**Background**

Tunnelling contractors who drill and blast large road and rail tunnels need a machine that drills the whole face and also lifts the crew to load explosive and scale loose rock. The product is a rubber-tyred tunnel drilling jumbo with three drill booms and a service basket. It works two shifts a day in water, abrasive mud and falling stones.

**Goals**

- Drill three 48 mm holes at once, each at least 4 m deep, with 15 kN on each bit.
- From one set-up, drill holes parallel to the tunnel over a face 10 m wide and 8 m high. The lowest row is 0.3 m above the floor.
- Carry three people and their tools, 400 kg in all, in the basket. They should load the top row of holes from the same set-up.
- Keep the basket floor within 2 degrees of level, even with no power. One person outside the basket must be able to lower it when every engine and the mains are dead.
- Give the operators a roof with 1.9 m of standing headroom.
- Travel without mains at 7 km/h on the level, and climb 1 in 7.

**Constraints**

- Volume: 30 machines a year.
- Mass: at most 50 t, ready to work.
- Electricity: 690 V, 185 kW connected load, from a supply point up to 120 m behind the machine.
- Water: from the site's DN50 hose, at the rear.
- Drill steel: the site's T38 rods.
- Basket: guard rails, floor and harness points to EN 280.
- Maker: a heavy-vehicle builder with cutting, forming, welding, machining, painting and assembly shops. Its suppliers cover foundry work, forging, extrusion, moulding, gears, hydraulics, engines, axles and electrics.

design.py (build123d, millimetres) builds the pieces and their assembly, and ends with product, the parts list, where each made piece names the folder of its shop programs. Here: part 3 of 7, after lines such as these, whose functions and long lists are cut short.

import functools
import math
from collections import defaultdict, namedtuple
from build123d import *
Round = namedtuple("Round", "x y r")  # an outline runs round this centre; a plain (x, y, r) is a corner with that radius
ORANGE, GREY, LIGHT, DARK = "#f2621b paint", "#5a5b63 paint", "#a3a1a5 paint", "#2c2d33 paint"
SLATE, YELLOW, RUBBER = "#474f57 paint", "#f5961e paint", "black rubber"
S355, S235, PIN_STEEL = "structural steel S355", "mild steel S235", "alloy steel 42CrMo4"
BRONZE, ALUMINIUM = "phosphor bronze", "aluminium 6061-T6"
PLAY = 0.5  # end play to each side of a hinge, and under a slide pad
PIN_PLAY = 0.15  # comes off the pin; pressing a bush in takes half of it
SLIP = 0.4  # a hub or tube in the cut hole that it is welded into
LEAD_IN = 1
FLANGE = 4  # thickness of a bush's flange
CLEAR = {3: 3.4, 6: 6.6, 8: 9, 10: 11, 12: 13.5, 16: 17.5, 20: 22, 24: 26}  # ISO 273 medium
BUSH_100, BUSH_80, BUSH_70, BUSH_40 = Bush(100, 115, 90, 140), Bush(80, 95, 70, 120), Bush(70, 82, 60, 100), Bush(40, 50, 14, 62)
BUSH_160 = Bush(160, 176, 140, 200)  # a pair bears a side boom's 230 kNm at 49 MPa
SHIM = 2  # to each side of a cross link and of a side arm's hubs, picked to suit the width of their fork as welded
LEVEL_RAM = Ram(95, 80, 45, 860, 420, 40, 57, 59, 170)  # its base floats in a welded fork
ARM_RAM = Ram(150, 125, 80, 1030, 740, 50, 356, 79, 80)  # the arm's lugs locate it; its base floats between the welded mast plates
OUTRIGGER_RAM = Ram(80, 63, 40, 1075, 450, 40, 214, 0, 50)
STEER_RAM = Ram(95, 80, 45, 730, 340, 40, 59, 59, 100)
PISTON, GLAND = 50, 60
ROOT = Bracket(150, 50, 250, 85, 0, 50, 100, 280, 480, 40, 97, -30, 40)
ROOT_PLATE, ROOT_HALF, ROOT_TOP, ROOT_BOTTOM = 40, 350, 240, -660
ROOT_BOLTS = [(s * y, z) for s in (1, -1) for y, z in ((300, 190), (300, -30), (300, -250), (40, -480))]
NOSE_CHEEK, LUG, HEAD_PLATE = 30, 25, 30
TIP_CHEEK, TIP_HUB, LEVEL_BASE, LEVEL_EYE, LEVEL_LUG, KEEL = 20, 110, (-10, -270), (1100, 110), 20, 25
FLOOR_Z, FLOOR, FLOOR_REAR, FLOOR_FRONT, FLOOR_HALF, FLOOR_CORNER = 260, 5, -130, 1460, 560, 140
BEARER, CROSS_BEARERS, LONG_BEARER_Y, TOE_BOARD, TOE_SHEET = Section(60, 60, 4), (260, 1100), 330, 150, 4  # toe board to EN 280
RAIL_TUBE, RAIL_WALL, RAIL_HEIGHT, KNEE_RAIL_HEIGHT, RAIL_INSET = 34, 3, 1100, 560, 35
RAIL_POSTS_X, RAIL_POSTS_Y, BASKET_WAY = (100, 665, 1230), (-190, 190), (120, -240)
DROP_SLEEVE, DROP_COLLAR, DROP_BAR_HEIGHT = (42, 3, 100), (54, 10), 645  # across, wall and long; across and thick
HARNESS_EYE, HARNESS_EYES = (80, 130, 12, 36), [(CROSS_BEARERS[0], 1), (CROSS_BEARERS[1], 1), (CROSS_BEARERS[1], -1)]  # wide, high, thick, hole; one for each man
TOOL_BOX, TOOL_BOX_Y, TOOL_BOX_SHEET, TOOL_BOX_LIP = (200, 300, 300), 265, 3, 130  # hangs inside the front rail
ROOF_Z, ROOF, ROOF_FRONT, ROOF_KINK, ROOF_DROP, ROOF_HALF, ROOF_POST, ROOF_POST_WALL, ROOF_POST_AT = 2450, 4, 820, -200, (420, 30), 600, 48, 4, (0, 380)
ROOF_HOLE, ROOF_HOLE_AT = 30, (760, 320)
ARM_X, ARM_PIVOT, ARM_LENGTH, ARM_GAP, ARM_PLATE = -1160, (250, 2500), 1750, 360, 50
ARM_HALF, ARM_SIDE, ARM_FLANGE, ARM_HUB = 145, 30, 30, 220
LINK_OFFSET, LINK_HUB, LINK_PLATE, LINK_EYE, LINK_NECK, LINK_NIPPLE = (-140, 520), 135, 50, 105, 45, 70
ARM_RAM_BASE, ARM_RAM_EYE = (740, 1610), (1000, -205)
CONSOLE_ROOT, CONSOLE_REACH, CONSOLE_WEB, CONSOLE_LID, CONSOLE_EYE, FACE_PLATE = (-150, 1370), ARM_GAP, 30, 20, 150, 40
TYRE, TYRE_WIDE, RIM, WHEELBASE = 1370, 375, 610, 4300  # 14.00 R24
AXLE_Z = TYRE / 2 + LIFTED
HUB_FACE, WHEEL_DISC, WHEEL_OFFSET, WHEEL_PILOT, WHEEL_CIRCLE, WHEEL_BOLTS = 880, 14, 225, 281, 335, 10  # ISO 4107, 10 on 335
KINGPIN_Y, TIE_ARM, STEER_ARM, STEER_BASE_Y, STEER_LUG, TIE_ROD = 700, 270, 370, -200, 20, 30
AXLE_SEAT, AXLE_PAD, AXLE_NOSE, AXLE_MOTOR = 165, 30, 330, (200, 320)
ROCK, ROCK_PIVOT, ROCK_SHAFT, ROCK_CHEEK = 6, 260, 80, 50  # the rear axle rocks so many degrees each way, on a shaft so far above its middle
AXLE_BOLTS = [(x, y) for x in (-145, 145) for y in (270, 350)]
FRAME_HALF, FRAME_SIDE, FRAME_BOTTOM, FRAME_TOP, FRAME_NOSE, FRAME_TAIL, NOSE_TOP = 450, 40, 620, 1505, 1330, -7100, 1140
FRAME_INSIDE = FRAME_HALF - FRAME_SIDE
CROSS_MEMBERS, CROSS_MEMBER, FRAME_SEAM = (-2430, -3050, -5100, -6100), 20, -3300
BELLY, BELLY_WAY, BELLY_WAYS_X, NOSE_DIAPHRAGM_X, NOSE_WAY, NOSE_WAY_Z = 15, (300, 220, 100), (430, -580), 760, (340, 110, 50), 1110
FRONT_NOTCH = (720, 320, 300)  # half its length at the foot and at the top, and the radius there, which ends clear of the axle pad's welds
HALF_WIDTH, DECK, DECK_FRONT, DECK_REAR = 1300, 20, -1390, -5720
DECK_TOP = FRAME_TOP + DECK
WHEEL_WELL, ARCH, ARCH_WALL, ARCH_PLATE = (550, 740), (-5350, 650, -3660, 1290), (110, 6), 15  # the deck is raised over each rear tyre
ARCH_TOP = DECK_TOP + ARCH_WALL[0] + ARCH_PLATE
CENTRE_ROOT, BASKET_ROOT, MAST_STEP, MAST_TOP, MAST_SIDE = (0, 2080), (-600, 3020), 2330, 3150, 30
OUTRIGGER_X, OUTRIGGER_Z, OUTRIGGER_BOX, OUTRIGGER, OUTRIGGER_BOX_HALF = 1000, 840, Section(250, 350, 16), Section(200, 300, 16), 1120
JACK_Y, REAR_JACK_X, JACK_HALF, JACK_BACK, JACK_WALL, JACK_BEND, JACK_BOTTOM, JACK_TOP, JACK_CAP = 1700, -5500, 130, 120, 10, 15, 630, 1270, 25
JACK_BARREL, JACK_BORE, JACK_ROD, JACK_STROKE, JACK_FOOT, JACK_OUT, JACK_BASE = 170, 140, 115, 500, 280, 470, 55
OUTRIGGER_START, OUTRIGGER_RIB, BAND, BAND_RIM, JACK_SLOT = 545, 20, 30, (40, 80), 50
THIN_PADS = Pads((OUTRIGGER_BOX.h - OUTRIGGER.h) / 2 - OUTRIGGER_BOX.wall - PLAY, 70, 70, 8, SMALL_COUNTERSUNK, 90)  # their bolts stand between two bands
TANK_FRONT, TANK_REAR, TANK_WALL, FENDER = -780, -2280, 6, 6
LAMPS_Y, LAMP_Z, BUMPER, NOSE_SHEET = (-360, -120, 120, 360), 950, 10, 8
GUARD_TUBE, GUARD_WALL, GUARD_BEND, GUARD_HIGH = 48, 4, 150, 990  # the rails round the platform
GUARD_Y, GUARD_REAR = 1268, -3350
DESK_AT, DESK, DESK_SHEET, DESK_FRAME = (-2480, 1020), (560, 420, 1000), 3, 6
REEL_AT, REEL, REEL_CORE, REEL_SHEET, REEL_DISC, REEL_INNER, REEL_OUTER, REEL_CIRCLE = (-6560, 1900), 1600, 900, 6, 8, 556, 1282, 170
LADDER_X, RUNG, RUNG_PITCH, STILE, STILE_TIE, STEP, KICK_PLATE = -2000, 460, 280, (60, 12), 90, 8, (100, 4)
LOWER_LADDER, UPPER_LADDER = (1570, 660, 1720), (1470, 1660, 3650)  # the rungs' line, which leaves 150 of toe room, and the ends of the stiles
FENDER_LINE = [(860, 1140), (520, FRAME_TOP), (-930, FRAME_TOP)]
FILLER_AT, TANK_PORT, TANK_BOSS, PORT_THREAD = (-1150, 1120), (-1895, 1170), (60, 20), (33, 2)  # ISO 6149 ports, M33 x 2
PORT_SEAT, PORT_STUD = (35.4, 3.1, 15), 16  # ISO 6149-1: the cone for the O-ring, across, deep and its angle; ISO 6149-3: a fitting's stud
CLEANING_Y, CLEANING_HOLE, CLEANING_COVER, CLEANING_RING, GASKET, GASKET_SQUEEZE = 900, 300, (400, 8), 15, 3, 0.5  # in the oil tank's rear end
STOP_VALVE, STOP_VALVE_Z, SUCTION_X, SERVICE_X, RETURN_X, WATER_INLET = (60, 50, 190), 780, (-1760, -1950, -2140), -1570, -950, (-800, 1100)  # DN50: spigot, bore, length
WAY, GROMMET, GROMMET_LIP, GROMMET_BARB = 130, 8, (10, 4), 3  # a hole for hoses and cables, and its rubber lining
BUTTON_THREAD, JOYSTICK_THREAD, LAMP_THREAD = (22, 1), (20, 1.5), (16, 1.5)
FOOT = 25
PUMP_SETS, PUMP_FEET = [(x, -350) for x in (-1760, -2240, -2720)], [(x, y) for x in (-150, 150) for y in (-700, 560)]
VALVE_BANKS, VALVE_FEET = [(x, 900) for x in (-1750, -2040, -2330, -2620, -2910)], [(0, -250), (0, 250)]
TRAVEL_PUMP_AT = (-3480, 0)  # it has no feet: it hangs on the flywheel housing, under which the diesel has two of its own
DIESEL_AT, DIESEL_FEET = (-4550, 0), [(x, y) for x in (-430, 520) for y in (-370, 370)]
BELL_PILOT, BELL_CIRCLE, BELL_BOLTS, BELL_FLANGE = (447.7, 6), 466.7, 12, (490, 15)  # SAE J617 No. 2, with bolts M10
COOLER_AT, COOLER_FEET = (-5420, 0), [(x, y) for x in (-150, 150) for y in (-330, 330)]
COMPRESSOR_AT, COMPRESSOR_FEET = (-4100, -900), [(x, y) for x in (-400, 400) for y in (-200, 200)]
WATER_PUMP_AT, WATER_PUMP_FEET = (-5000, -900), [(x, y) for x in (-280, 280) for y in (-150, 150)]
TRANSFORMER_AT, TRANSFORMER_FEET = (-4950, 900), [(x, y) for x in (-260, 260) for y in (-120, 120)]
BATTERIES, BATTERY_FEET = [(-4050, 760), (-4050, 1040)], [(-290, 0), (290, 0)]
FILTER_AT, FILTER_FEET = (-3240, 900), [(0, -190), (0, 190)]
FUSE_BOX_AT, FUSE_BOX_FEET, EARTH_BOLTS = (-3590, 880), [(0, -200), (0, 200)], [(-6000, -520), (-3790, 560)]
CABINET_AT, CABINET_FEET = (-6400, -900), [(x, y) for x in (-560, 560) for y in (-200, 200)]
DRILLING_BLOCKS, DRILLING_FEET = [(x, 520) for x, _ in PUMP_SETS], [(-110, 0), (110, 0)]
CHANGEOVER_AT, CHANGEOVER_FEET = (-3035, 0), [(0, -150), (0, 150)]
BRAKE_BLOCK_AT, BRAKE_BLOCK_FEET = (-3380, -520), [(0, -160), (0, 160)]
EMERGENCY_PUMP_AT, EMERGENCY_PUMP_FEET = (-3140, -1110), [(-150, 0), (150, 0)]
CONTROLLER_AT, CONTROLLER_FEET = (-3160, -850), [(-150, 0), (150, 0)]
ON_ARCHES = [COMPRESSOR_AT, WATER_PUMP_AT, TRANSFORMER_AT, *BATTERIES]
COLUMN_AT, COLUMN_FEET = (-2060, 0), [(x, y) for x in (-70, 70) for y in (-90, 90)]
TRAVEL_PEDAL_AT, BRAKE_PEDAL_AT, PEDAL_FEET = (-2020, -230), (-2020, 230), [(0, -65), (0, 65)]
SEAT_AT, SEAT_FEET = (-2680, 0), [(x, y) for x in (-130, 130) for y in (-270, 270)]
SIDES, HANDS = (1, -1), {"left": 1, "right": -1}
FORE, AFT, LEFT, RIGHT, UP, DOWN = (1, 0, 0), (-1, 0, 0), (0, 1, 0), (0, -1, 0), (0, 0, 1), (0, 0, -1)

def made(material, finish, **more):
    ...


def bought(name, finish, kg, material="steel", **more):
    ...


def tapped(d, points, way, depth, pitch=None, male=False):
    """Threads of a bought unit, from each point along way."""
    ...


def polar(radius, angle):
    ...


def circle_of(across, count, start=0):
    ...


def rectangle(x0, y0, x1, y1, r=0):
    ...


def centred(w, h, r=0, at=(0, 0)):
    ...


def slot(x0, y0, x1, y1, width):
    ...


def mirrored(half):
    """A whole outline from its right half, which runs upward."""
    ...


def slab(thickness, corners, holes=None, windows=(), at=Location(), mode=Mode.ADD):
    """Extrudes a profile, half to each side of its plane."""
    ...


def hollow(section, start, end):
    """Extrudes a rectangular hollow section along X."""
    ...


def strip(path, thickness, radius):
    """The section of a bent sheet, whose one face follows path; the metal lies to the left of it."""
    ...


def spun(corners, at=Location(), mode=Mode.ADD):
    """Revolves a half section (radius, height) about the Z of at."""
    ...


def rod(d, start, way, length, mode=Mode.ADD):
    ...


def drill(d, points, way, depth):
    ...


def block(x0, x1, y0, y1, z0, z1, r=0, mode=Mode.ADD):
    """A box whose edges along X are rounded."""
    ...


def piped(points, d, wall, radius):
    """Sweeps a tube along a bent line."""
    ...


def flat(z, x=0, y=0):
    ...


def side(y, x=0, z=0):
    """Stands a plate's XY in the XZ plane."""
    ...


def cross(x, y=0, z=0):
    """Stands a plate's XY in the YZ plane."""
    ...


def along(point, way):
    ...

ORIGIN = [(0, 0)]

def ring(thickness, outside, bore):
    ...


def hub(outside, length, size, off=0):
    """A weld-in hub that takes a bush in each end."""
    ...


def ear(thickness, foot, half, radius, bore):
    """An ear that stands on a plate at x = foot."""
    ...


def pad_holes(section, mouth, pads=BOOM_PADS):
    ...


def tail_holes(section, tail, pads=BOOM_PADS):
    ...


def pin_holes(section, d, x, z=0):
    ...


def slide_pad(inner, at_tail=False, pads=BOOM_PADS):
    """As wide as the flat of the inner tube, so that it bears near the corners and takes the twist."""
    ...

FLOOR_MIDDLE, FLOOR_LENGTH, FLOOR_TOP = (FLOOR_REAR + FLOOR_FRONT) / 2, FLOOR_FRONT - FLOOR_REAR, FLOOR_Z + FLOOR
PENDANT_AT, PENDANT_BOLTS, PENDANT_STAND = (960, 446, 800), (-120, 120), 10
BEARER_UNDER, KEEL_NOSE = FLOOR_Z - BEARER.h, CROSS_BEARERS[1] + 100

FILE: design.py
def bearer_notch(x):
    """Where the upper edge of a plate under the floor passes a cross bearer, from the front."""
    half = BEARER.w / 2 + SLIP
    return [(x + half, FLOOR_Z), (x + half, BEARER_UNDER), (x - half, BEARER_UNDER), (x - half, FLOOR_Z)]


@made(S355, ORANGE)
def make_keel():
    rear, front = CROSS_BEARERS
    with BuildPart() as part:
        slab(KEEL, [Round(0, 0, 75), (KEEL_NOSE, BEARER_UNDER - 30, 30), (KEEL_NOSE, FLOOR_Z), *bearer_notch(front), *bearer_notch(rear), (FLOOR_REAR + 20, FLOOR_Z)],
             {BUSH_70.bore: ORIGIN})
    return part.part


@made(S355, ORANGE)
def make_level_lug():
    """A rib from one cross bearer to beyond the other: the cylinder's push goes into the floor, and its moment into both bearers beside the keels."""
    rear, front = CROSS_BEARERS[0] + BEARER.w / 2, CROSS_BEARERS[1]
    with BuildPart() as part:
        slab(LEVEL_LUG, [(rear, FLOOR_Z), (rear, BEARER_UNDER), (LEVEL_EYE[0] - 200, LEVEL_EYE[1] + 30, 200), Round(*LEVEL_EYE, 45), (KEEL_NOSE, BEARER_UNDER, 30),
                         (KEEL_NOSE, FLOOR_Z), *bearer_notch(front)], {LEVEL_RAM.pin: [LEVEL_EYE]})
    return part.part


@made(S235, ORANGE)
def make_toe_board():
    x, y = FLOOR_LENGTH / 2 - TOE_SHEET, FLOOR_HALF - TOE_SHEET
    with BuildPart() as part:
        slab(TOE_BOARD, strip([(x, PLAY), (x, y), (-x, y), (-x, PLAY)], TOE_SHEET, FLOOR_CORNER - 2 * TOE_SHEET))
    return part.part


def half_rail_line(inset):
    x, y = FLOOR_LENGTH / 2 - inset, FLOOR_HALF - inset
    return [(x, 0, 0), (x, y, 0), (-x, y, 0), (-x, 0, 0)]


RAIL_BEND, ROOF_BEND = FLOOR_CORNER - RAIL_INSET, 150
HAND_RAIL_LINE, KNEE_RAIL_LINE = half_rail_line(RAIL_INSET), half_rail_line(RAIL_INSET + RAIL_TUBE)
ENTRY, ENTRY_Y = RAIL_POSTS_X[:2], RAIL_INSET - FLOOR_HALF
REAR_KNEE_LINE = [*KNEE_RAIL_LINE[:2], (FLOOR_MIDDLE - ENTRY[0] - RAIL_TUBE / 2, KNEE_RAIL_LINE[1][1], 0)]  # on the right, each runs to a post of the way in
FRONT_KNEE_LINE = [*KNEE_RAIL_LINE[:1:-1], (FLOOR_MIDDLE - ENTRY[1] + RAIL_TUBE / 2, KNEE_RAIL_LINE[1][1], 0)]
GRAB_RAIL = (ROOF_POST_AT[0] + ROOF_POST / 2, FLOOR_FRONT - RAIL_INSET - RAIL_TUBE / 2)
ROOF_POST_LINE = [(0, 0, 0), (0, 0, ROOF_Z - ROOF_POST / 2 - FLOOR_TOP), (ROOF_FRONT - 80 - ROOF_POST_AT[0], 0, ROOF_Z - ROOF_POST / 2 - FLOOR_TOP)]


@made(S235, ORANGE)
def make_hand_rail():
    with BuildPart() as part:
        piped(HAND_RAIL_LINE, RAIL_TUBE, RAIL_WALL, RAIL_BEND)
    return part.part


@made(S235, ORANGE)
def make_knee_rail():
    with BuildPart() as part:
        piped(KNEE_RAIL_LINE, RAIL_TUBE, RAIL_WALL, RAIL_BEND)
    return part.part


@made(S235, ORANGE)
def make_rear_knee_rail():
    with BuildPart() as part:
        piped(REAR_KNEE_LINE, RAIL_TUBE, RAIL_WALL, RAIL_BEND)
    return part.part


@made(S235, ORANGE)
def make_front_knee_rail():
    with BuildPart() as part:
        piped(FRONT_KNEE_LINE, RAIL_TUBE, RAIL_WALL, RAIL_BEND)
    return part.part


def round_tube(length):
    with BuildPart() as part:
        slab(length, RAIL_TUBE, {RAIL_TUBE - 2 * RAIL_WALL: ORIGIN})
    return part.part


@made(S235, ORANGE)
def make_rail_post():
    return round_tube(RAIL_HEIGHT - RAIL_TUBE / 2)


@made(S235, ORANGE)
def make_grab_rail():
    """Inside the right hand rail, where the rock cannot trap a hand."""
    return round_tube(GRAB_RAIL[1] - GRAB_RAIL[0])


@made(S235, ORANGE)
def make_drop_bar():
    return round_tube(ENTRY[1] - ENTRY[0] - DROP_SLEEVE[0])


@made(S235, ORANGE)
def make_drop_sleeve():
    d, wall, length = DROP_SLEEVE
    return ring(length, d, d - 2 * wall)


@made(S235, ORANGE)
def make_drop_collar():
    return ring(DROP_COLLAR[1], DROP_COLLAR[0], RAIL_TUBE + SLIP)


@made(S355, ORANGE)
def make_harness_eye():  # an anchor for 3 kN to EN 280, between the toe board and the floor over a bearer
    wide, high, thick, hole = HARNESS_EYE
    with BuildPart() as part:
        slab(thick, [(-wide, 0), (0, 0), (0, high), (-wide, high, wide / 2)], {hole: [(hole - wide, high - hole)]})
    return part.part


@made(S235, ORANGE)
def make_roof_post():
    with BuildPart() as part:
        piped(ROOF_POST_LINE, ROOF_POST, ROOF_POST_WALL, ROOF_BEND)
    return part.part


@made(S235, ORANGE)
def make_roof_stay():  # ties a roof post to the hand rail
    with BuildPart() as part:
        slab(10, rectangle(FLOOR_REAR + RAIL_INSET + RAIL_TUBE / 2, -15, ROOF_POST_AT[0] - ROOF_POST / 2, 15))
    return part.part


@made(S235, ORANGE)
def make_roof_post_cap():
    with BuildPart() as part:
        slab(ROOF, ROOF_POST - 2)
    return part.part


@made(S235, "#e8501a paint")
def make_basket_roof():
    drop = polar(ROOF_DROP[0], 180 + ROOF_DROP[1])
    with BuildPart() as part:
        slab(2 * ROOF_HALF, strip([(ROOF_KINK + drop[0], drop[1]), (ROOF_KINK, 0), (ROOF_FRONT, 0)], ROOF, 150), at=side(0))
        ends = part.edges().filter_by(lambda e: abs(e.length - ROOF) < 0.01).group_by(Axis.X)
        fillet(ends[0] + ends[-1], 150)
        drill(ROOF_HOLE, [(ROOF_HOLE_AT[0], s * ROOF_HOLE_AT[1], 0) for s in SIDES], UP, ROOF)
    return part.part


@made(S235, ORANGE)
def make_tool_box():
    deep, wide, high = TOOL_BOX
    with BuildPart() as part:
        slab(wide, strip([(-deep, TOOL_BOX_LIP - high), (-deep, -high), (0, -high), (0, 0)], TOOL_BOX_SHEET, 12), at=side(0))
    return part.part


@made(S235, ORANGE)
def make_tool_box_end():
    deep, _, high = TOOL_BOX
    with BuildPart() as part:
        slab(TOOL_BOX_SHEET, [(-deep, 0), (-deep, -high, 12 + TOOL_BOX_SHEET), (0, -high, 12 + TOOL_BOX_SHEET), (0, 0)], {10: [(-deep / 2, 10 - high)]})
    return part.part


@made(S235, ORANGE)
def make_pendant_stand():
    top = PENDANT_AT[2] - FLOOR_TOP
    with BuildPart() as part:
        slab(PENDANT_STAND, mirrored([(50, 0), (50, top - 140, 30), (145, top - 60, 20), (145, top + 60, 20)]), {10: [(x, top) for x in PENDANT_BOLTS]})
    return part.part


@bought("basket control box, CAN, two levers, a button for the emergency pump and a two-channel stop button", "black plastic", 4, "plastic")
def make_pendant():
    with BuildPart() as part:
        block(-140, 140, -6, 0, -25, 25)
        block(-100, 100, -150, 0, -140, 120, 15)
        for x in (-55, 0):
            rod(22, (x, -75, 120), UP, 90)
        rod(40, (60, -75, 120), UP, 35)
        drill(CLEAR[10], [(x, 0, 0) for x in PENDANT_BOLTS], RIGHT, 6)
    return part.part


# ---------------------------------------------------------------- Side arms and consoles

ARM_HUB_LENGTH = ARM_GAP - 2 * (FLANGE + PLAY + SHIM)
ARM_INSIDE = ARM_GAP / 2 - 10 - ARM_SIDE
CONSOLE_OUTER, CONSOLE_INNER, CONSOLE_TOP = 130, -340, CONSOLE_ROOT[1] + ROOT_TOP - 60
CONSOLE_FRONT, CONSOLE_WAIST, CONSOLE_CROWN = ARM_GAP / 2 + ARM_PLATE, 450, 220
CONSOLE_RIBS, CONSOLE_LIDS = (CONSOLE_OUTER - 30, CONSOLE_INNER + 30), (790, CONSOLE_TOP - CONSOLE_CROWN - 25)
ARM_FLANGE_Z, ARM_LIDS = ARM_HALF - 5 - ARM_FLANGE / 2, (ARM_HUB / 2 + 25, ARM_LENGTH - ARM_HUB / 2 - 25)


@made(S355, LIGHT)
def make_arm_side():
    with BuildPart() as part:
        slab(ARM_SIDE, slot(0, 0, ARM_LENGTH, 0, 2 * ARM_HALF), {ARM_HUB + SLIP: [(0, 0), (ARM_LENGTH, 0)]})
    return part.part


@made(S355, LIGHT)
def make_arm_flange():
    with BuildPart() as part:
        slab(ARM_FLANGE, rectangle(0, -ARM_INSIDE, ARM_LENGTH, ARM_INSIDE))
    return part.part


@made(S355, LIGHT)
def make_arm_lid():  # keeps the arm square while the boom twists it
    with BuildPart() as part:
        slab(ARM_FLANGE, centred(2 * ARM_INSIDE, 2 * ARM_FLANGE_Z - ARM_FLANGE))
    return part.part


@made(S355, LIGHT)
def make_arm_hub():
    return hub(ARM_HUB, ARM_HUB_LENGTH, BUSH_160)


@made(S355, LIGHT)
def make_arm_lug():
    return ear(LUG, -ARM_RAM_EYE[1] - ARM_FLANGE_Z - ARM_FLANGE / 2, 170, 58, ARM_RAM.pin)


@made(S355, LIGHT)
def make_link_bar():
    eye, neck = LINK_EYE, LINK_NECK
    with BuildPart() as part:
        slab(LINK_PLATE, [Round(0, 0, eye), (260, -neck, 100), (ARM_LENGTH - 260, -neck, 100), Round(ARM_LENGTH, 0, eye), (ARM_LENGTH - 260, neck, 100),
            (260, neck, 100)],
             {LINK_HUB + SLIP: [(0, 0), (ARM_LENGTH, 0)]})
    return part.part


@made(S355, LIGHT)
def make_link_hub():
    return hub(LINK_HUB, ARM_HUB_LENGTH, BUSH_70, LINK_NIPPLE)


@made(S355, ORANGE)
def make_console_cheek():
    with BuildPart() as part:
        slab(ARM_PLATE, [Round(0, 0, CONSOLE_EYE), (CONSOLE_OUTER, CONSOLE_TOP, CONSOLE_CROWN), (CONSOLE_INNER, CONSOLE_TOP, CONSOLE_CROWN),
            (CONSOLE_INNER, CONSOLE_WAIST, 300)],
             {BUSH_160.bore: ORIGIN, BUSH_70.bore: [LINK_OFFSET]}, [centred(140, 320, 65, ((CONSOLE_OUTER + CONSOLE_INNER) / 2, 1090))])
    return part.part


@made(S355, ORANGE)
def make_console_back():
    with BuildPart() as part:
        slab(CONSOLE_WEB, rectangle(-ARM_GAP / 2, 200, ARM_GAP / 2, CONSOLE_TOP - CONSOLE_CROWN))
    return part.part

@made(S355, ORANGE)
def make_console_web():
    with BuildPart() as part:
        slab(CONSOLE_WEB, rectangle(-ARM_GAP / 2, 620, ARM_GAP / 2, CONSOLE_TOP - CONSOLE_CROWN))
    return part.part


@made(S355, ORANGE)
def make_console_rib():
    with BuildPart() as part:
        slab(CONSOLE_WEB, [(0, 620), (CONSOLE_REACH, CONSOLE_ROOT[1] + ROOT_BOTTOM + 20), (CONSOLE_REACH, CONSOLE_TOP), (0, CONSOLE_TOP - CONSOLE_CROWN + 60)])
    return part.part


@made(S355, ORANGE)
def make_console_face():
    with BuildPart() as part:
        slab(FACE_PLATE, rectangle(-ROOT_HALF, ROOT_BOTTOM, ROOT_HALF, ROOT_TOP, 40), {24: ROOT_BOLTS})
    return part.part


@made(S355, ORANGE)
def make_console_lid():
    with BuildPart() as part:
        slab(CONSOLE_LID, centred(CONSOLE_RIBS[0] - CONSOLE_RIBS[1] - CONSOLE_WEB, ARM_GAP), {30: ORIGIN})
    return part.part


# ---------------------------------------------------------------- Frame

AXLES_X = (0, -WHEELBASE)
NOTCH_TOP = AXLE_Z + AXLE_SEAT + AXLE_PAD
MAST_FOOT = NOTCH_TOP + BELLY
NOSE_LINE = [(FRAME_NOSE, NOSE_TOP), (950, 1270), (CENTRE_ROOT[0] - ROOT.back - ROOT_PLATE + 1, 1400)]
MAST_FRONT, BASKET_FACE = (x - ROOT.back - ROOT_PLATE - FACE_PLATE for x in (CENTRE_ROOT[0], BASKET_ROOT[0]))  # the backs of the two faces
MAST_HALF, MAST_REAR = ROOT_HALF + 20, ARM_X + ARM_GAP / 2 + ARM_PLATE
LINK_PIVOT = (ARM_PIVOT[0] + LINK_OFFSET[0], ARM_PIVOT[1] + LINK_OFFSET[1])
REAR_JACK_Y = FRAME_HALF + JACK_BACK
RAT_HOLE = 30  # clears an inside corner where another plate is welded in
MEMBER_HIGH, TAIL_BOTTOM, TAIL_TOP = 640, 950, 1250
TANK_BOTTOM, TANK_TOP = FRAME_BOTTOM + 20, FRAME_TOP - 10
UNITS = [(PUMP_SETS, PUMP_FEET), (VALVE_BANKS[:3] + VALVE_BANKS[4:], VALVE_FEET), (VALVE_BANKS[3:4], VALVE_FEET), ([DIESEL_AT], DIESEL_FEET),
         ([COOLER_AT], COOLER_FEET), ([COMPRESSOR_AT], COMPRESSOR_FEET),
         ([WATER_PUMP_AT], WATER_PUMP_FEET), ([TRANSFORMER_AT], TRANSFORMER_FEET), (BATTERIES, BATTERY_FEET), ([FILTER_AT], FILTER_FEET), ([FUSE_BOX_AT], FUSE_BOX_FEET),
         ([CABINET_AT], CABINET_FEET), (DRILLING_BLOCKS, DRILLING_FEET), ([CHANGEOVER_AT], CHANGEOVER_FEET), ([BRAKE_BLOCK_AT], BRAKE_BLOCK_FEET),
         ([EMERGENCY_PUMP_AT], EMERGENCY_PUMP_FEET), ([CONTROLLER_AT], CONTROLLER_FEET)]
DRIVING_UNITS = [(COLUMN_AT, COLUMN_FEET), (TRAVEL_PEDAL_AT, PEDAL_FEET), (BRAKE_PEDAL_AT, PEDAL_FEET), (SEAT_AT, SEAT_FEET)]
RISER_Y, EXHAUST_WAY, EXHAUST = 325, (-5170, 350), 80
DECK_WAYS = {"bank": (-2960, RISER_Y), "travel": (-3200, 0), "return": (-3240, RISER_Y), "service": (-3470, 270), "water": (-5500, -900), "brakes": (-3200, -250),
             "drain": (-3520, -270)}
DECK_WAYS |= {f"suction {k}": (x, RISER_Y) for k, (x, _) in enumerate(PUMP_SETS)}
PLATFORM_WAYS = [(-1680, y) for y in (-640, 0, 640)] + [(DESK_AT[0], s * DESK_AT[1]) for s in SIDES] + [(-1880, y) for y in (-600, 600, 0)]
OIL_PORTS = [(x, STOP_VALVE_Z) for x in (*SUCTION_X, SERVICE_X, RETURN_X)]
JACK_WAY, JACK_WAYS = 50, {"front": (OUTRIGGER_X, 1140), "rear": (REAR_JACK_X, 1410)}  # in the frame's sides
OUTRIGGER_WAY = (40, 90)  # the way into the box lies between the two beams when they are in


def both_sides(points):
    return [(s * y, z) for y, z in points for s in SIDES]


def axle_notch(rear, front):
    return [(rear, FRAME_BOTTOM, 30), (rear, NOTCH_TOP, 20), (front, NOTCH_TOP, 20), (front, FRAME_BOTTOM, 30)]


def frame_side(ports):
    """It is also the inner wall of a tank."""
    foot, top, radius = FRONT_NOTCH
    notch = [(-foot, FRAME_BOTTOM, 60), (-top, NOTCH_TOP, radius), (top, NOTCH_TOP, radius), (foot, FRAME_BOTTOM, 60)]
    with BuildPart() as part:
        slab(FRAME_SIDE, [(FRAME_SEAM, FRAME_BOTTOM), *notch, (FRAME_NOSE, FRAME_BOTTOM), *NOSE_LINE[:2], (500, FRAME_TOP), (FRAME_SEAM, FRAME_TOP)],
             {STOP_VALVE[0] + SLIP: ports, JACK_WAY: [JACK_WAYS["front"]]},
             [centred(OUTRIGGER_BOX.w + SLIP, OUTRIGGER_BOX.h + SLIP, 2 * OUTRIGGER_BOX.wall, (OUTRIGGER_X, OUTRIGGER_Z)),
             centred(420, 300, 120, (-2670, 1130))])
    return part.part


@made(S355, GREY)
def make_left_frame_side():
    return frame_side([])


@made(S355, GREY)
def make_right_frame_side():
    return frame_side(OIL_PORTS)


@made(S355, GREY)
def make_rear_frame_side():
    with BuildPart() as part:
        slab(FRAME_SIDE, [(FRAME_TAIL, TAIL_BOTTOM), (REAR_JACK_X - 200, FRAME_BOTTOM), *axle_notch(-WHEELBASE - 490, -WHEELBASE + 200), (FRAME_SEAM, FRAME_BOTTOM),
            (FRAME_SEAM, FRAME_TOP), (FRAME_TAIL, FRAME_TOP)],
             {JACK_WAY + 20: [JACK_WAYS["rear"]]})
    return part.part


@made(S355, GREY)
def make_cross_member():
    with BuildPart() as part:
        slab(CROSS_MEMBER, centred(2 * FRAME_INSIDE, MEMBER_HIGH), windows=[centred(520, 380, 120)])
    return part.part


@made(S355, GREY)
def make_belly_plate():
    with BuildPart() as part:
        slab(BELLY, rectangle(DECK_FRONT - 2 * BELLY, -FRAME_INSIDE, OUTRIGGER_X - OUTRIGGER_BOX.w / 2, FRAME_INSIDE),
             {RAT_HOLE: [(x, s * y) for x, y in AXLE_BOLTS for s in SIDES]}, [centred(*BELLY_WAY, (x, 0)) for x in BELLY_WAYS_X])
    return part.part


@made(S355, GREY)
def make_nose_diaphragm():
    (x0, z0), (x1, z1) = NOSE_LINE[1:]
    slope = (z1 - z0) / (x0 - x1)
    top = z0 + slope * (x0 - NOSE_DIAPHRAGM_X - CROSS_MEMBER / 2) - NOSE_SHEET * math.hypot(1, slope)
    with BuildPart() as part:
        slab(CROSS_MEMBER, rectangle(-FRAME_INSIDE, MAST_FOOT, FRAME_INSIDE, top), windows=[centred(*NOSE_WAY, (0, NOSE_WAY_Z))])
    return part.part


@made(S355, GREY)
def make_axle_pad():
    with BuildPart() as part:
        slab(AXLE_PAD, rectangle(-180, 220, 180, FRAME_HALF), {24: AXLE_BOLTS})
    return part.part


@made(S355, DARK)
def make_nose_top():
    with BuildPart() as part:
        slab(2 * FRAME_INSIDE, strip([(FRAME_NOSE - 5, NOSE_TOP), *NOSE_LINE[1:]], NOSE_SHEET, 12), at=side(0))
    return part.part


@made(S235, "#4b4a57 paint")
def make_bumper():
    front, back, corner = FRAME_NOSE + BUMPER, OUTRIGGER_X + OUTRIGGER_BOX.w / 2 + 20, FRAME_HALF + 25
    wing = corner + front - back
    with BuildPart() as part:
        slab(NOSE_TOP - FRAME_BOTTOM, strip([(back, -wing), (front, -corner), (front, corner), (back, wing)], BUMPER, 15), at=flat((NOSE_TOP + FRAME_BOTTOM) / 2))
        drill(LAMP_THREAD[0], [(front, y, LAMP_Z) for y in LAMPS_Y], AFT, BUMPER)
    return part.part


@made(S355, DARK)
def make_mast_face():
    with BuildPart() as part:
        slab(FACE_PLATE, mirrored([(FRAME_INSIDE, MAST_FOOT), (FRAME_INSIDE, FRAME_TOP + 100), (MAST_HALF, FRAME_TOP + 250), (MAST_HALF, MAST_STEP)]),
             {24: [(y, z + CENTRE_ROOT[1]) for y, z in ROOT_BOLTS]}, [centred(400, 200, 80, (0, 1200))])
    return part.part


@made(S355, DARK)
def make_basket_face():
    with BuildPart() as part:
        slab(FACE_PLATE, rectangle(-MAST_HALF, MAST_STEP, MAST_HALF, BASKET_ROOT[1] + ROOT_TOP),
             {24: [(y, z + BASKET_ROOT[1]) for y, z in ROOT_BOLTS], 145: both_sides([ARM_PIVOT]), 105: both_sides([LINK_PIVOT])})
    return part.part


@made(S355, DARK)
def make_mast_side():
    with BuildPart() as part:
        slab(MAST_SIDE, [(MAST_REAR, MAST_FOOT), (MAST_FRONT, MAST_FOOT), (MAST_FRONT, MAST_STEP), (BASKET_FACE, MAST_STEP), (BASKET_FACE, MAST_TOP),
            (MAST_REAR, MAST_TOP)],
             {RAT_HOLE: [(BASKET_FACE, MAST_STEP)]}, [centred(320, 420, 120, (-590, 1900))])
    return part.part


@made(S355, DARK)
def make_mast_step():
    with BuildPart() as part:
        slab(CROSS_MEMBER, rectangle(BASKET_FACE, MAST_SIDE - MAST_HALF, MAST_FRONT, MAST_HALF - MAST_SIDE), windows=[centred(330, 400, 100, (-435, 0))])
    return part.part


@made(S355, DARK)
def make_mast_plate():
    with BuildPart() as part:
        slab(ARM_PLATE, mirrored([(FRAME_INSIDE, MAST_FOOT), (FRAME_INSIDE, FRAME_TOP), (ARM_RAM_BASE[0] + 110, FRAME_TOP),
            (ARM_RAM_BASE[0] + 110, ARM_RAM_BASE[1] + 90, 80),
                                  (FRAME_INSIDE, 2150, 200), (MAST_HALF, MAST_TOP)]),
             {BUSH_160.bore: both_sides([ARM_PIVOT]), BUSH_70.bore: both_sides([LINK_PIVOT]), ARM_RAM.pin: both_sides([ARM_RAM_BASE]),
             RAT_HOLE: both_sides([(FRAME_INSIDE, FRAME_TOP)])}, [centred(360, 420, 160, (0, 1930)), centred(460, 200, 80, (0, 1200))])
    return part.part


def seat_of(place):
    """The height at which a unit stands."""
    return ARCH_TOP if place in ON_ARCHES else DECK_TOP


def unit_taps(z):
    return [(x + dx, y + dy) for places, feet in UNITS for x, y in places for dx, dy in feet if seat_of((x, y)) == z]


def wheel_well(s):
    """The corners of the deck's notch over a rear tyre."""
    first, last = (-WHEELBASE + t * s * WHEEL_WELL[0] for t in SIDES)
    return [(first, s * HALF_WIDTH), (first, s * WHEEL_WELL[1], 60), (last, s * WHEEL_WELL[1], 60), (last, s * HALF_WIDTH)]


def arch_top(s):
    rear, inner, front, outer = ARCH
    with BuildPart() as part:
        slab(ARCH_PLATE, rectangle(rear, s * inner, front, s * outer, 15)[::s], {16: [p for p in unit_taps(ARCH_TOP) if p[1] * s > 0]})
    return part.part


@made(S235, GREY)
def make_left_arch_top():
    return arch_top(1)


@made(S235, GREY)
def make_right_arch_top():
    return arch_top(-1)


@made(S235, GREY)
def make_arch_wall():
    (rear, inner, front, outer), (high, thick) = ARCH, ARCH_WALL
    half = (front - rear) / 2
    with BuildPart() as part:
        slab(high, strip([(-half, outer), (-half, inner), (half, inner), (half, outer)], thick, 9))
    return part.part


@made(S235, GREY)
def make_deck():
    with BuildPart() as part:
        slab(DECK, [(FRAME_TAIL, -HALF_WIDTH, 40), *wheel_well(-1), (DECK_FRONT, -HALF_WIDTH), (DECK_FRONT, HALF_WIDTH), *wheel_well(1), (DECK_REAR, HALF_WIDTH),
                    (DECK_REAR, FRAME_INSIDE - 10, 30), (FRAME_TAIL, FRAME_INSIDE - 10)],
             {16: unit_taps(DECK_TOP) + EARTH_BOLTS, WAY: DECK_WAYS.values(), EXHAUST + 30: [EXHAUST_WAY], 90: [TANK_PORT, (TANK_PORT[0], -TANK_PORT[1])],
             210: [(REAR_JACK_X, s * REAR_JACK_Y) for s in SIDES]})
    return part.part


@made(S235, "#7b7c82 paint")
def make_fender():
    with BuildPart() as part:
        slab(HALF_WIDTH - FENDER - FRAME_HALF, strip(FENDER_LINE, FENDER, 60), at=side(0))
    return part.part


@made(S235, GREY)
def make_fender_lip():
    (x0, z0), (x1, z1), (x2, _) = FENDER_LINE
    with BuildPart() as part:
        slab(FENDER, [(x0, z0), (x1, z1, 60 + FENDER), (x2, z1), (x2, z1 - 9), (TANK_FRONT + 20, z1 - 9), (TANK_FRONT + 20, z0, 10), (-400, z1 - 45, 60),
            (x1 - 90, z1 - 45, 60), (x0 - 110, z0 - 10, 10)])
    return part.part


@made(S235, GREY)
def make_tank_shell():
    middle = (TANK_FRONT + TANK_REAR) / 2
    with BuildPart() as part:
        slab(TANK_FRONT - TANK_REAR, strip([(FRAME_HALF, TANK_BOTTOM), (HALF_WIDTH, TANK_BOTTOM), (HALF_WIDTH, TANK_TOP), (FRAME_HALF, TANK_TOP)], TANK_WALL, 9),
            at=cross(0))
        for x, y in (FILLER_AT, TANK_PORT):  # the same on the top and the bottom, as the shell serves both sides
            for z, way in ((TANK_TOP, DOWN), (TANK_BOTTOM, UP)):
                drill(PORT_THREAD[0] + 5, [(x - middle, y, z)], way, TANK_WALL)
    return part.part


def port_seat(bore):
    """The corners of a port from its face, at z = 0, down the O-ring's cone and on at 45 degrees to the bore."""
    mouth, deep, angle = PORT_SEAT
    r = mouth / 2 - deep * math.tan(math.radians(angle))
    return [(mouth / 2, 0), (r, -deep), (bore / 2, bore / 2 - r - deep)]


@made(S235, GREY)
def make_tank_boss():
    (d, high), thread = TANK_BOSS, PORT_THREAD[0]
    with BuildPart() as part:
        spun([(thread / 2, -high), (d / 2, -high), (d / 2, -LEAD_IN), (d / 2 - LEAD_IN, 0), *port_seat(thread)])
    return part.part


TANK_MIDDLE, CLEANING_BOLTS = (TANK_TOP + TANK_BOTTOM) / 2, circle_of((CLEANING_HOLE + CLEANING_COVER[0]) / 2, 8)


def tank_end(holes):
    with BuildPart() as part:
        slab(TANK_WALL, [(FRAME_HALF, TANK_BOTTOM), (HALF_WIDTH, TANK_BOTTOM, 9 + TANK_WALL), (HALF_WIDTH, TANK_TOP, 9 + TANK_WALL), (FRAME_HALF, TANK_TOP)], holes)
    return part.part


@made(S235, GREY)
def make_tank_end():
    return tank_end({})


@made(S235, GREY)
def make_oil_tank_end():
    return tank_end({CLEANING_HOLE: [(CLEANING_Y, TANK_MIDDLE)]})


def cleaning_disc(thickness, holes):
    with BuildPart() as part:
        slab(thickness, CLEANING_COVER[0], holes)
    return part.part


@made(S235, GREY)
def make_cleaning_ring():
    return cleaning_disc(CLEANING_RING, {CLEANING_HOLE: ORIGIN, 10: CLEANING_BOLTS})


@made("rubber NBR", RUBBER)
def make_cleaning_gasket():
    return cleaning_disc(GASKET, {CLEANING_HOLE: ORIGIN, CLEAR[10]: CLEANING_BOLTS})


@made(S235, GREY)
def make_cleaning_cover():
    return cleaning_disc(CLEANING_COVER[1], {CLEAR[10]: CLEANING_BOLTS})


@made(S235, GREY)
def make_rear_skirt():
    x, z = REEL_AT
    with BuildPart() as part:
        slab(8, [(FRAME_TAIL, TAIL_BOTTOM), (-5560, FRAME_BOTTOM, 60), (-5220, FRAME_BOTTOM, 40), (-5220, 980, 200), (-4930, FRAME_TOP), (DECK_REAR - 100, FRAME_TOP),
            Round(x, z, -REEL / 2 - 20), (FRAME_TAIL, TAIL_TOP)])
    return part.part


@made(S235, GREY)
def make_tail_bumper():
    with BuildPart() as part:
        slab(CROSS_MEMBER, mirrored([(HALF_WIDTH, TAIL_BOTTOM), (HALF_WIDTH, TAIL_TOP), (FRAME_HALF + 60, TAIL_TOP, 40), (FRAME_HALF, FRAME_TOP)]),
            {70: [(0, 1100)], STOP_VALVE[0] + SLIP: [WATER_INLET]})
    return part.part


STILE_BOLT = (UPPER_LADDER[0], UPPER_LADDER[1] + STILE[0] / 2)
CHAIN_EYE = (UPPER_LADDER[0], UPPER_LADDER[2] - STILE[0] / 2)


@made(S235, DARK)
def make_lower_stile():
    """A hoop whose back lies on the tank."""
    (line, low, high), wide = LOWER_LADDER, STILE[0]
    with BuildPart() as part:
        slab(STILE[1], [(HALF_WIDTH, low), (line + wide / 2, low, 30), (line + wide / 2, high, 100), (HALF_WIDTH, high)], {12: [STILE_BOLT]},
             [rectangle(HALF_WIDTH + wide / 2, low + wide, line - wide / 2, high - wide, 40)])
    return part.part


@made(S355, "#5b3a3a paint")
def make_upper_stile():
    """A flat bar, with an arm along the platform's sill, and another that ties its head to a guard rail."""
    tie = PLATFORM_TOP + GUARD_HIGH - GUARD_BEND
    with BuildPart() as part:
        slab(STILE[1], slot(*STILE_BOLT, *CHAIN_EYE, STILE[0]), {CLEAR[12]: [STILE_BOLT, CHAIN_EYE]})
        slab(STILE[1], rectangle(HALF_WIDTH + 5, PLATFORM_TOP - 40, UPPER_LADDER[0], PLATFORM_TOP))
        slab(STILE[1], rectangle(GUARD_Y + GUARD_TUBE / 2, tie - STILE_TIE, UPPER_LADDER[0], tie))
    return part.part


@made(S235, GREY)
def make_rung():
    return round_tube(RUNG)


@made(S235, GREY)
def make_ladder_step():
    with BuildPart() as part:
        slab(STEP, rectangle(-RUNG / 2, HALF_WIDTH - STILE[0], RUNG / 2, LOWER_LADDER[0] + STILE[0] / 2))
    return part.part


# ---------------------------------------------------------------- Outriggers and jacks

JACK_UNIT = f"hydraulic jack cylinder {JACK_BORE}/{JACK_ROD} x {JACK_STROKE}, 250 bar, with its ports in its base, pilot check valves, a pressure sensor and a ball foot"
JACK_BOLTS = circle_of(120, 4, 45)
JACK_GLAND = JACK_TOP - JACK_BASE - JACK_STROKE - PISTON - GLAND
OUTRIGGER_RAM_Y = JACK_Y - JACK_BACK - OUTRIGGER_RAM.closed - OUTRIGGER_RAM.stroke


@made(S355, "#7b7c82 paint")
def make_outrigger_box():
    with BuildPart() as part:
        hollow(OUTRIGGER_BOX, -OUTRIGGER_BOX_HALF, OUTRIGGER_BOX_HALF)
        for s in SIDES:
            pin_holes(OUTRIGGER_BOX, OUTRIGGER_RAM.pin, s * OUTRIGGER_RAM_Y)
            pad_holes(OUTRIGGER_BOX, s * OUTRIGGER_BOX_HALF, THIN_PADS)
            drill(JACK_WAY, [(s * OUTRIGGER_WAY[0], OUTRIGGER_BOX.w / 2, OUTRIGGER_WAY[1])], RIGHT, OUTRIGGER_BOX.wall)
    return part.part


@made(S355, GREY)
def make_outrigger_band():
    w, h, wall = OUTRIGGER_BOX
    with BuildPart() as part:
        slab(BAND, centred(w + 2 * BAND_RIM[0], h + 2 * BAND_RIM[1], 70), windows=[centred(w + SLIP, h + SLIP, 2 * wall)])
    return part.part


@made(S355, "#7b7c82 paint")
def make_outrigger_beam():
    with BuildPart() as part:
        hollow(OUTRIGGER, OUTRIGGER_START, JACK_Y - JACK_BACK)
        tail_holes(OUTRIGGER, OUTRIGGER_START, THIN_PADS)
    return part.part


@made(S355, "#7b7c82 paint")
def make_outrigger_diaphragm():  # props the beam's walls under the pads
    w, h, wall = OUTRIGGER
    with BuildPart() as part:
        slab(OUTRIGGER_RIB, centred(w - 2 * wall - SLIP, h - 2 * wall - SLIP, wall), {OUTRIGGER_RAM.barrel + 20: ORIGIN})
    return part.part


@made(BRONZE, "bronze")
def make_thin_mouth_pad():
    return slide_pad(OUTRIGGER, False, THIN_PADS)


@made(BRONZE, "bronze")
def make_thin_tail_pad():
    return slide_pad(OUTRIGGER, True, THIN_PADS)


def jack_channel(s):
    """Half of a jack's housing, on the outer side (1) or the inner."""
    line = [(0, -s * JACK_HALF), (s * JACK_BACK, -s * JACK_HALF), (s * JACK_BACK, s * JACK_HALF), (0, s * JACK_HALF)]
    slab(JACK_TOP - JACK_BOTTOM, strip(line, JACK_WALL, JACK_BEND), at=flat((JACK_TOP + JACK_BOTTOM) / 2))


@made(S355, "#fa7a1c paint")
def make_jack_back():
    with BuildPart() as part:
        jack_channel(-1)
        drill(CLEAR[24], [(-JACK_BACK, 0, OUTRIGGER_Z)], FORE, JACK_WALL)
    return part.part


@made(S355, "#fa7a1c paint")
def make_jack_rib():  # carries a flange of the beam on into the housing's side walls
    back, half = JACK_WALL - JACK_BACK, JACK_HALF - JACK_WALL
    with BuildPart() as part:
        slab(OUTRIGGER_RIB, [(back, -half, JACK_BEND), (-5, -half), (-5, half), (back, half, JACK_BEND)], {JACK_BARREL + 4: ORIGIN})
    return part.part


@made(S355, "#fa7a1c paint")
def make_jack_guard():
    with BuildPart() as part:
        jack_channel(1)
        for s in SIDES:
            for x, wall in ((s * 38, cross(JACK_BACK - JACK_WALL / 2)), (45, side(s * (JACK_HALF - JACK_WALL / 2)))):
                slab(JACK_WALL, slot(x, JACK_BOTTOM + 110, x, JACK_TOP - 90, JACK_SLOT), at=wall, mode=Mode.SUBTRACT)
    return part.part


def jack_lid(holes):
    with BuildPart() as part:
        slab(JACK_CAP, centred(2 * JACK_BACK, 2 * JACK_HALF, JACK_BEND + JACK_WALL), holes)
    return part.part


@made(S355, ORANGE)
def make_jack_cap():
    return jack_lid({CLEAR[16]: JACK_BOLTS, JACK_WAY: ORIGIN})


@made(S355, ORANGE)
def make_jack_ring():
    return jack_lid({JACK_BARREL + 1: ORIGIN})


@bought(JACK_UNIT, GREY, 48, threads=tapped(16, [(*p, JACK_TOP) for p in JACK_BOLTS], DOWN, 38))
def make_jack_barrel():
    with BuildPart() as part:
        rod(JACK_BARREL, (0, 0, JACK_TOP), DOWN, JACK_TOP - JACK_GLAND)
        drill(JACK_BORE, [(0, 0, JACK_TOP - JACK_BASE)], DOWN, JACK_STROKE + PISTON)
        drill(JACK_ROD + 2 * PIN_PLAY, [(0, 0, JACK_GLAND)], UP, GLAND)
        drill(16, [(*p, JACK_TOP) for p in JACK_BOLTS], DOWN, 38)
    return part.part


@bought(JACK_UNIT, "#9b9da0 steel", 62)
def make_jack_leg():  # its foot is drawn fast on its ball
    top, r, piston = JACK_TOP - JACK_BASE - JACK_OUT, JACK_ROD / 2, JACK_BORE / 2 - PIN_PLAY
    with BuildPart() as part:
        spun([(0, 0), (JACK_FOOT / 2, 0), (JACK_FOOT / 2, 28, 6), (85, 55), (75, 115, 10), (r, 120), (r, top - PISTON), (piston, top - PISTON), (piston, top), (0, top)])
    return part.part


# ---------------------------------------------------------------- Axles, drawn along Y, and wheels, drawn along Z

FRONT_AXLE = "rigid planetary drive axle, 36 t, 60:1, with its variable hydraulic motor of 160 cm3, flushing valve and spring-applied wet brakes"
REAR_AXLE = "steering planetary drive axle, 18 t, 60:1, on its oscillating cradle, with its variable hydraulic motor of 160 cm3, flushing valve and spring-applied wet brakes"
WHEEL_UNIT = "wheel: rock tyre 14.00 R24 on a five-piece rim 10.00-24, ten holes on 335"
WHEEL_HOLES = circle_of(WHEEL_CIRCLE, WHEEL_BOLTS)
SPINDLE = (120, 150)  # across and long


def axle_body(end, way):
    """The casing, with its differential and its motor, which faces way along X."""
    rod(220, (0, -end, 0), LEFT, 2 * end)
    Sphere(190)
    r, tail = AXLE_MOTOR[0] / 2, AXLE_NOSE + AXLE_MOTOR[1]
    spun([(0, 100), (130, 100), (90, AXLE_NOSE - 30), (r + 25, AXLE_NOSE - 30), (r + 25, AXLE_NOSE), (r, AXLE_NOSE), (r, tail, 25), (0, tail)],
        at=along((0, 0, 0), (way, 0, 0)))


def spindle(y, s):
    spun([(0, 0), (SPINDLE[0] / 2, 0), (SPINDLE[0] / 2, 60), (80, 60), (80, SPINDLE[1]), (0, SPINDLE[1])], at=along((0, y, 0), (0, s, 0)))


HUB_BACK = HUB_FACE - 70
CLEVIS = STEER_RAM.head + 2 * (PLAY + STEER_LUG)  # cylinder and tie rod are pinned in double shear
ROCK_BOSS = 2 * (AXLE_BOLTS[-1][0] - PLAY) - ROCK_CHEEK


def rock_stop(y):
    """The height of a stop on the rear axle, which lies flat on its axle pad at the end of the rocking."""
    lean = math.radians(ROCK)
    return ROCK_PIVOT - (ROCK_PIVOT - AXLE_SEAT) / math.cos(lean) - y * math.tan(lean)


@bought(FRONT_AXLE, DARK, 1250, "cast iron")
def make_front_axle():
    with BuildPart() as part:
        axle_body(HUB_BACK - 100, -1)
        for s in SIDES:
            rod(380, (0, s * (HUB_BACK - PLAY), 0), (0, -s, 0), 220)
            spindle(s * (HUB_BACK - PLAY), s)
            block(-90, 90, s * 310 - 75, s * 310 + 75, 0, AXLE_SEAT)
            block(-175, 175, s * 310 - 75, s * 310 + 75, AXLE_SEAT - FOOT, AXLE_SEAT)
            drill(CLEAR[24], [(x, s * y, AXLE_SEAT) for x, y in AXLE_BOLTS], DOWN, FOOT)
    return part.part


@bought(REAR_AXLE, DARK, 660, "cast iron")
def make_rear_axle():
    with BuildPart() as part:
        axle_body(KINGPIN_Y - 130, 1)
        for s in SIDES:
            y = s * KINGPIN_Y
            block(-70, 70, y - s * 160 - 30, y - s * 160 + 30, -165, 165, 15)
            for t in SIDES:
                slab(50, slot(0, y - s * 130, 0, y, 130), at=flat(t * 140))
            rod(60, (0, y, -150), UP, 300)
            slab(100, [(s * 380, 0), (s * 440, 0), *((s * y, rock_stop(y)) for y in (440, 380))][::s], at=cross(0))
            slab(STEER_LUG, [(-80, STEER_BASE_Y - 45), (-80, STEER_BASE_Y + 190), (60 - STEER_ARM, STEER_BASE_Y + 45, 40), Round(-STEER_ARM, STEER_BASE_Y, 42)],
                 {STEER_RAM.pin: [(-STEER_ARM, STEER_BASE_Y)]}, at=flat(s * (CLEVIS - STEER_LUG) / 2))
        block(-100, 100, -60, 60, 0, ROCK_PIVOT)
        rod(150, (-ROCK_BOSS / 2, 0, ROCK_PIVOT), FORE, ROCK_BOSS)
        drill(ROCK_SHAFT + 2 * PIN_PLAY, [(-ROCK_BOSS / 2, 0, ROCK_PIVOT)], FORE, ROCK_BOSS)
    return part.part


@bought(REAR_AXLE, DARK, 75, "cast iron")
def make_axle_cradle():
    under, reach = AXLE_SEAT - FOOT, AXLE_BOLTS[-1][0]
    with BuildPart() as part:
        rod(ROCK_SHAFT, (-reach, 0, ROCK_PIVOT), FORE, 2 * reach)
        for s in SIDES:
            slab(ROCK_CHEEK, mirrored([(225, 100), (245, under), (385, under), (385, AXLE_SEAT), (215, AXLE_SEAT), (215, 215, 30), Round(0, ROCK_PIVOT, 85)]),
                 {380: ORIGIN}, at=cross(s * reach))
        drill(CLEAR[24], [(x, s * y, AXLE_SEAT) for x, y in AXLE_BOLTS for s in SIDES], DOWN, FOOT)
    return part.part


@bought(REAR_AXLE, DARK, 75, "cast iron")
def make_steering_knuckle():
    reach = HUB_BACK - PLAY - KINGPIN_Y
    with BuildPart() as part:
        rod(150, (0, 0, -115 + PLAY), UP, 230 - 2 * PLAY)
        block(-70, 70, 0, reach - 10, -100, 100)
        rod(380, (0, reach, 0), RIGHT, 28)
        spindle(reach, 1)
        slab(CLEVIS, [(0, -75), (0, 75), Round(-STEER_ARM, 0, 45)], {STEER_RAM.pin: [(-STEER_ARM, 0), (-TIE_ARM, 0)]})
        for end, gap in ((55 - STEER_ARM, STEER_RAM.head / 2 + PLAY), (75 - TIE_ARM, TIE_ROD / 2 + PLAY)):
            block(-2 * STEER_ARM, end, -75, 75, -gap, gap, mode=Mode.SUBTRACT)
        drill(60 + 2 * PIN_PLAY, [(0, 0, -150)], UP, 300)
    return part.part


def wheel_hub():
    """A planetary hub along Z, whose wheel face is z = 0."""
    back, r = HUB_BACK - HUB_FACE, WHEEL_PILOT / 2 - PLAY
    with BuildPart() as part:
        spun([(SPINDLE[0] / 2 + PIN_PLAY, back), (195, back), (195, 0), (r, 0), (r, 210, 25), (70, 210), (60, 230), (0, 230), (0, back + SPINDLE[1]),
            (80 + PIN_PLAY, back + SPINDLE[1]),
              (80 + PIN_PLAY, back + 59), (SPINDLE[0] / 2 + PIN_PLAY, back + 59)])
        drill(20, [(*p, 0) for p in WHEEL_HOLES], DOWN, 50)
    return part.part


@bought(FRONT_AXLE, DARK, 130, "cast iron", threads=tapped(20, [(*p, 0) for p in WHEEL_HOLES], DOWN, 50))
def make_front_hub():
    return wheel_hub()


@bought(REAR_AXLE, DARK, 130, "cast iron", threads=tapped(20, [(*p, 0) for p in WHEEL_HOLES], DOWN, 50))
def make_rear_hub():
    return wheel_hub()


@bought(WHEEL_UNIT, "#3a3b41 paint", 95)
def make_rim():
    r, near, far = RIM / 2, WHEEL_OFFSET - 140, WHEEL_OFFSET + 140
    with BuildPart() as part:
        spun([(WHEEL_PILOT / 2, 0), (215, 0), (r - 10, near - 12), (r + 35, near - 12), (r + 35, near), (r, near), (r, far), (r + 35, far), (r + 35, far + 12),
            (r - 12, far + 12),
              (r - 12, near + 5), (208, WHEEL_DISC), (WHEEL_PILOT / 2, WHEEL_DISC)])
        drill(CLEAR[20], [(*p, 0) for p in WHEEL_HOLES], UP, WHEEL_DISC)
    return part.part


@bought(WHEEL_UNIT, "#1d1d20 rubber", 170, "rubber")
def make_tyre():
    r, bead, half = TYRE / 2, RIM / 2, TYRE_WIDE / 2
    with BuildPart() as part:
        spun([(bead, -140), (bead + 40, -140), (bead + 150, -half, 150), (r, 8 - half, 50), (r, half - 8, 50), (bead + 150, half, 150), (bead + 40, 140), (bead, 140)])
        with BuildSketch(Plane.XY.offset(25)):
            with PolarLocations(r, 20):
                Rectangle(70, 60)
        extrude(amount=half, mode=Mode.SUBTRACT)
        with BuildSketch(Plane.XY.offset(-25)):
            with PolarLocations(r, 20, 9):
                Rectangle(70, 60)
        extrude(amount=-half, mode=Mode.SUBTRACT)
    return part.part


@made(S355, DARK)
def make_tie_rod():
    with BuildPart() as part:
        slab(TIE_ROD, slot(0, -KINGPIN_Y, 0, KINGPIN_Y, 76), {STEER_RAM.pin: [(0, s * KINGPIN_Y) for s in SIDES]})
    return part.part


# ---------------------------------------------------------------- Units on the deck, all


def base_plate(feet, margin=30, thick=FOOT, bolts=16):
    xs, ys = zip(*feet)
    slab(thick, rectangle(min(xs) - margin, min(ys) - margin, max(xs) + margin, max(ys) + margin, 15), {CLEAR[bolts]: feet}, at=flat(thick / 2))


def finned(d, start, way, length):
    """The ribbed frame of an electric motor."""
    rib = [polar(d / 2 - 18 * (k % 4 > 1), 360 * k / 96) for k in range(96)]
    slab(length, rib, at=along(Vector(start) + Vector(way) * length / 2, way))


@bought("pump set: 55 kW motor 690 V, bell housing, piston pump 140 l/min, 250 bar, with limiter set to 49 kW at the shaft, and rotation pump", "#39424e paint", 560, "cast iron")
def make_pump_set():
    high = 260
    with BuildPart() as part:
        base_plate(PUMP_FEET)
        block(-120, 120, -480, -60, FOOT, 90)
        finned(440, (0, -520, high), LEFT, 560)
        spun([(0, -640), (170, -640), (200, -610), (200, -520), (170, -520), (170, 40), (225, 40), (225, 65), (190, 65), (120, 290), (120, 310), (0, 310)],
            at=along((0, 0, high), LEFT))
        block(-100, 100, 310, 560, high - 110, high + 110, 30)
        rod(130, (0, 560, high), LEFT, 170)
        block(-100, 100, -340, -120, high + 190, high + 300, 12)
    return part.part


BANK_UNIT = "proportional valve bank, 10 sections with CAN solenoid modules and hand overrides, 24 V 8 A, with relief valve 250 bar and filter"

@bought(BANK_UNIT, "#33373d paint", 62, "cast iron")
def make_valve_bank():
    with BuildPart() as part:
        base_plate(VALVE_FEET, 40)
        block(-65, 65, -215, 215, FOOT, 170, 6)
        for k in range(10):
            rod(34, (-125, 40 * k - 180, 90), FORE, 250)
            rod(24, (0, 40 * k - 180, 170), UP, 30)
    return part.part


@bought(f"{BANK_UNIT}, a hand pump and a button for the emergency pump", "#33373d paint", 67, "cast iron")
def make_basket_bank():
    with BuildPart() as part:
        add(make_valve_bank())
        rod(44, (38, 160, 170), UP, 90)
        rod(20, (38, 160, 260), UP, 400)
        rod(24, (38, 80, 170), UP, 25)
    return part.part


@bought("drilling valve block, CAN, 24 V 5 A: percussion 140 l/min, rotation, feed with reducing valve and anti-jam, flushing water and air", "#33373d paint", 34, "cast iron")
def make_drilling_block():
    with BuildPart() as part:
        base_plate(DRILLING_FEET)
        block(-80, 80, -50, 50, FOOT, 320, 6)
        for z in (80, 135, 190):
            rod(40, (0, -100, z), LEFT, 50)
    return part.part


@bought("supply changeover block, 250 bar, whose shuttle and check valves join the service pump and the pump sets to all banks", "#33373d paint", 26, "cast iron")
def make_changeover_block():
    with BuildPart() as part:
        base_plate(CHANGEOVER_FEET)
        block(-50, 50, -115, 115, FOOT, 180, 6)
    return part.part


@bought("steering priority and brake charging block, 24 V 2 A, with parking brake valve and an accumulator of 3.5 l for each axle", "#33373d paint", 42)
def make_brake_block():
    with BuildPart() as part:
        base_plate(BRAKE_BLOCK_FEET)
        block(-60, 60, -125, 125, FOOT, 140, 6)
        for s in SIDES:
            spun([(0, 140), (20, 140), (20, 160), (68, 160, 30), (68, 430, 30), (0, 430)], at=flat(0, 0, s * 70))
    return part.part


@bought("emergency pump for lowering the basket, 24 V 2 kW, 5 l/min at 210 bar, with its contactor", "#c0281e paint", 20)
def make_emergency_pump():
    with BuildPart() as part:
        base_plate(EMERGENCY_PUMP_FEET)
        block(-115, 115, -60, 60, FOOT, 110, 6)
        rod(115, (-50, 0, 110), UP, 190)
    return part.part


@bought("safety controller for mobile machines, 24 V 3 A, PL d, with six CAN ports and a two-axis tilt sensor", LIGHT, 5, "aluminium")
def make_rig_controller():
    with BuildPart() as part:
        base_plate(CONTROLLER_FEET)
        block(-115, 115, -85, 85, FOOT, 90, 8)
        for x in (-60, 60):
            block(x - 35, x + 35, -20, 20, 90, 115, 5)
    return part.part


BELL_FACE, CRANK_Z = -480, 330
BELL_HOLES = [(y, CRANK_Z + z) for y, z in circle_of(BELL_CIRCLE, BELL_BOLTS, 180 / BELL_BOLTS)]
FLYWHEEL_X = TRAVEL_PUMP_AT[0] + BELL_FACE - DIESEL_AT[0]
BELL_TAPS = [(FLYWHEEL_X, *p) for p in BELL_HOLES]


@bought("pump drive SAE 2 with flexible drive plate, hydrostatic travel pump 180 cm3, 420 bar, its charge pump and filter, and a service pump", "#39424e paint", 340, "cast iron")
def make_travel_pump():
    pilot, rim, back = (BELL_PILOT[0] - PIN_PLAY) / 2, BELL_FLANGE[0] / 2, BELL_FLANGE[1]
    with BuildPart() as part:
        block(-300, -140, -230, 230, 60, 620, 90)
        spun([(0, -BELL_PILOT[1]), (pilot - LEAD_IN, -BELL_PILOT[1]), (pilot, LEAD_IN - BELL_PILOT[1]), (pilot, 0), (rim, 0), (rim, back), (212, back, 5), (190, 190), (0, 190)],
             at=cross(BELL_FACE, 0, CRANK_Z))
        drill(CLEAR[10], [(BELL_FACE, *p) for p in BELL_HOLES], FORE, back)
        block(-140, 170, -130, 130, 180, 440, 40)
        rod(120, (-140, 0, 530), FORE, 200)
    return part.part
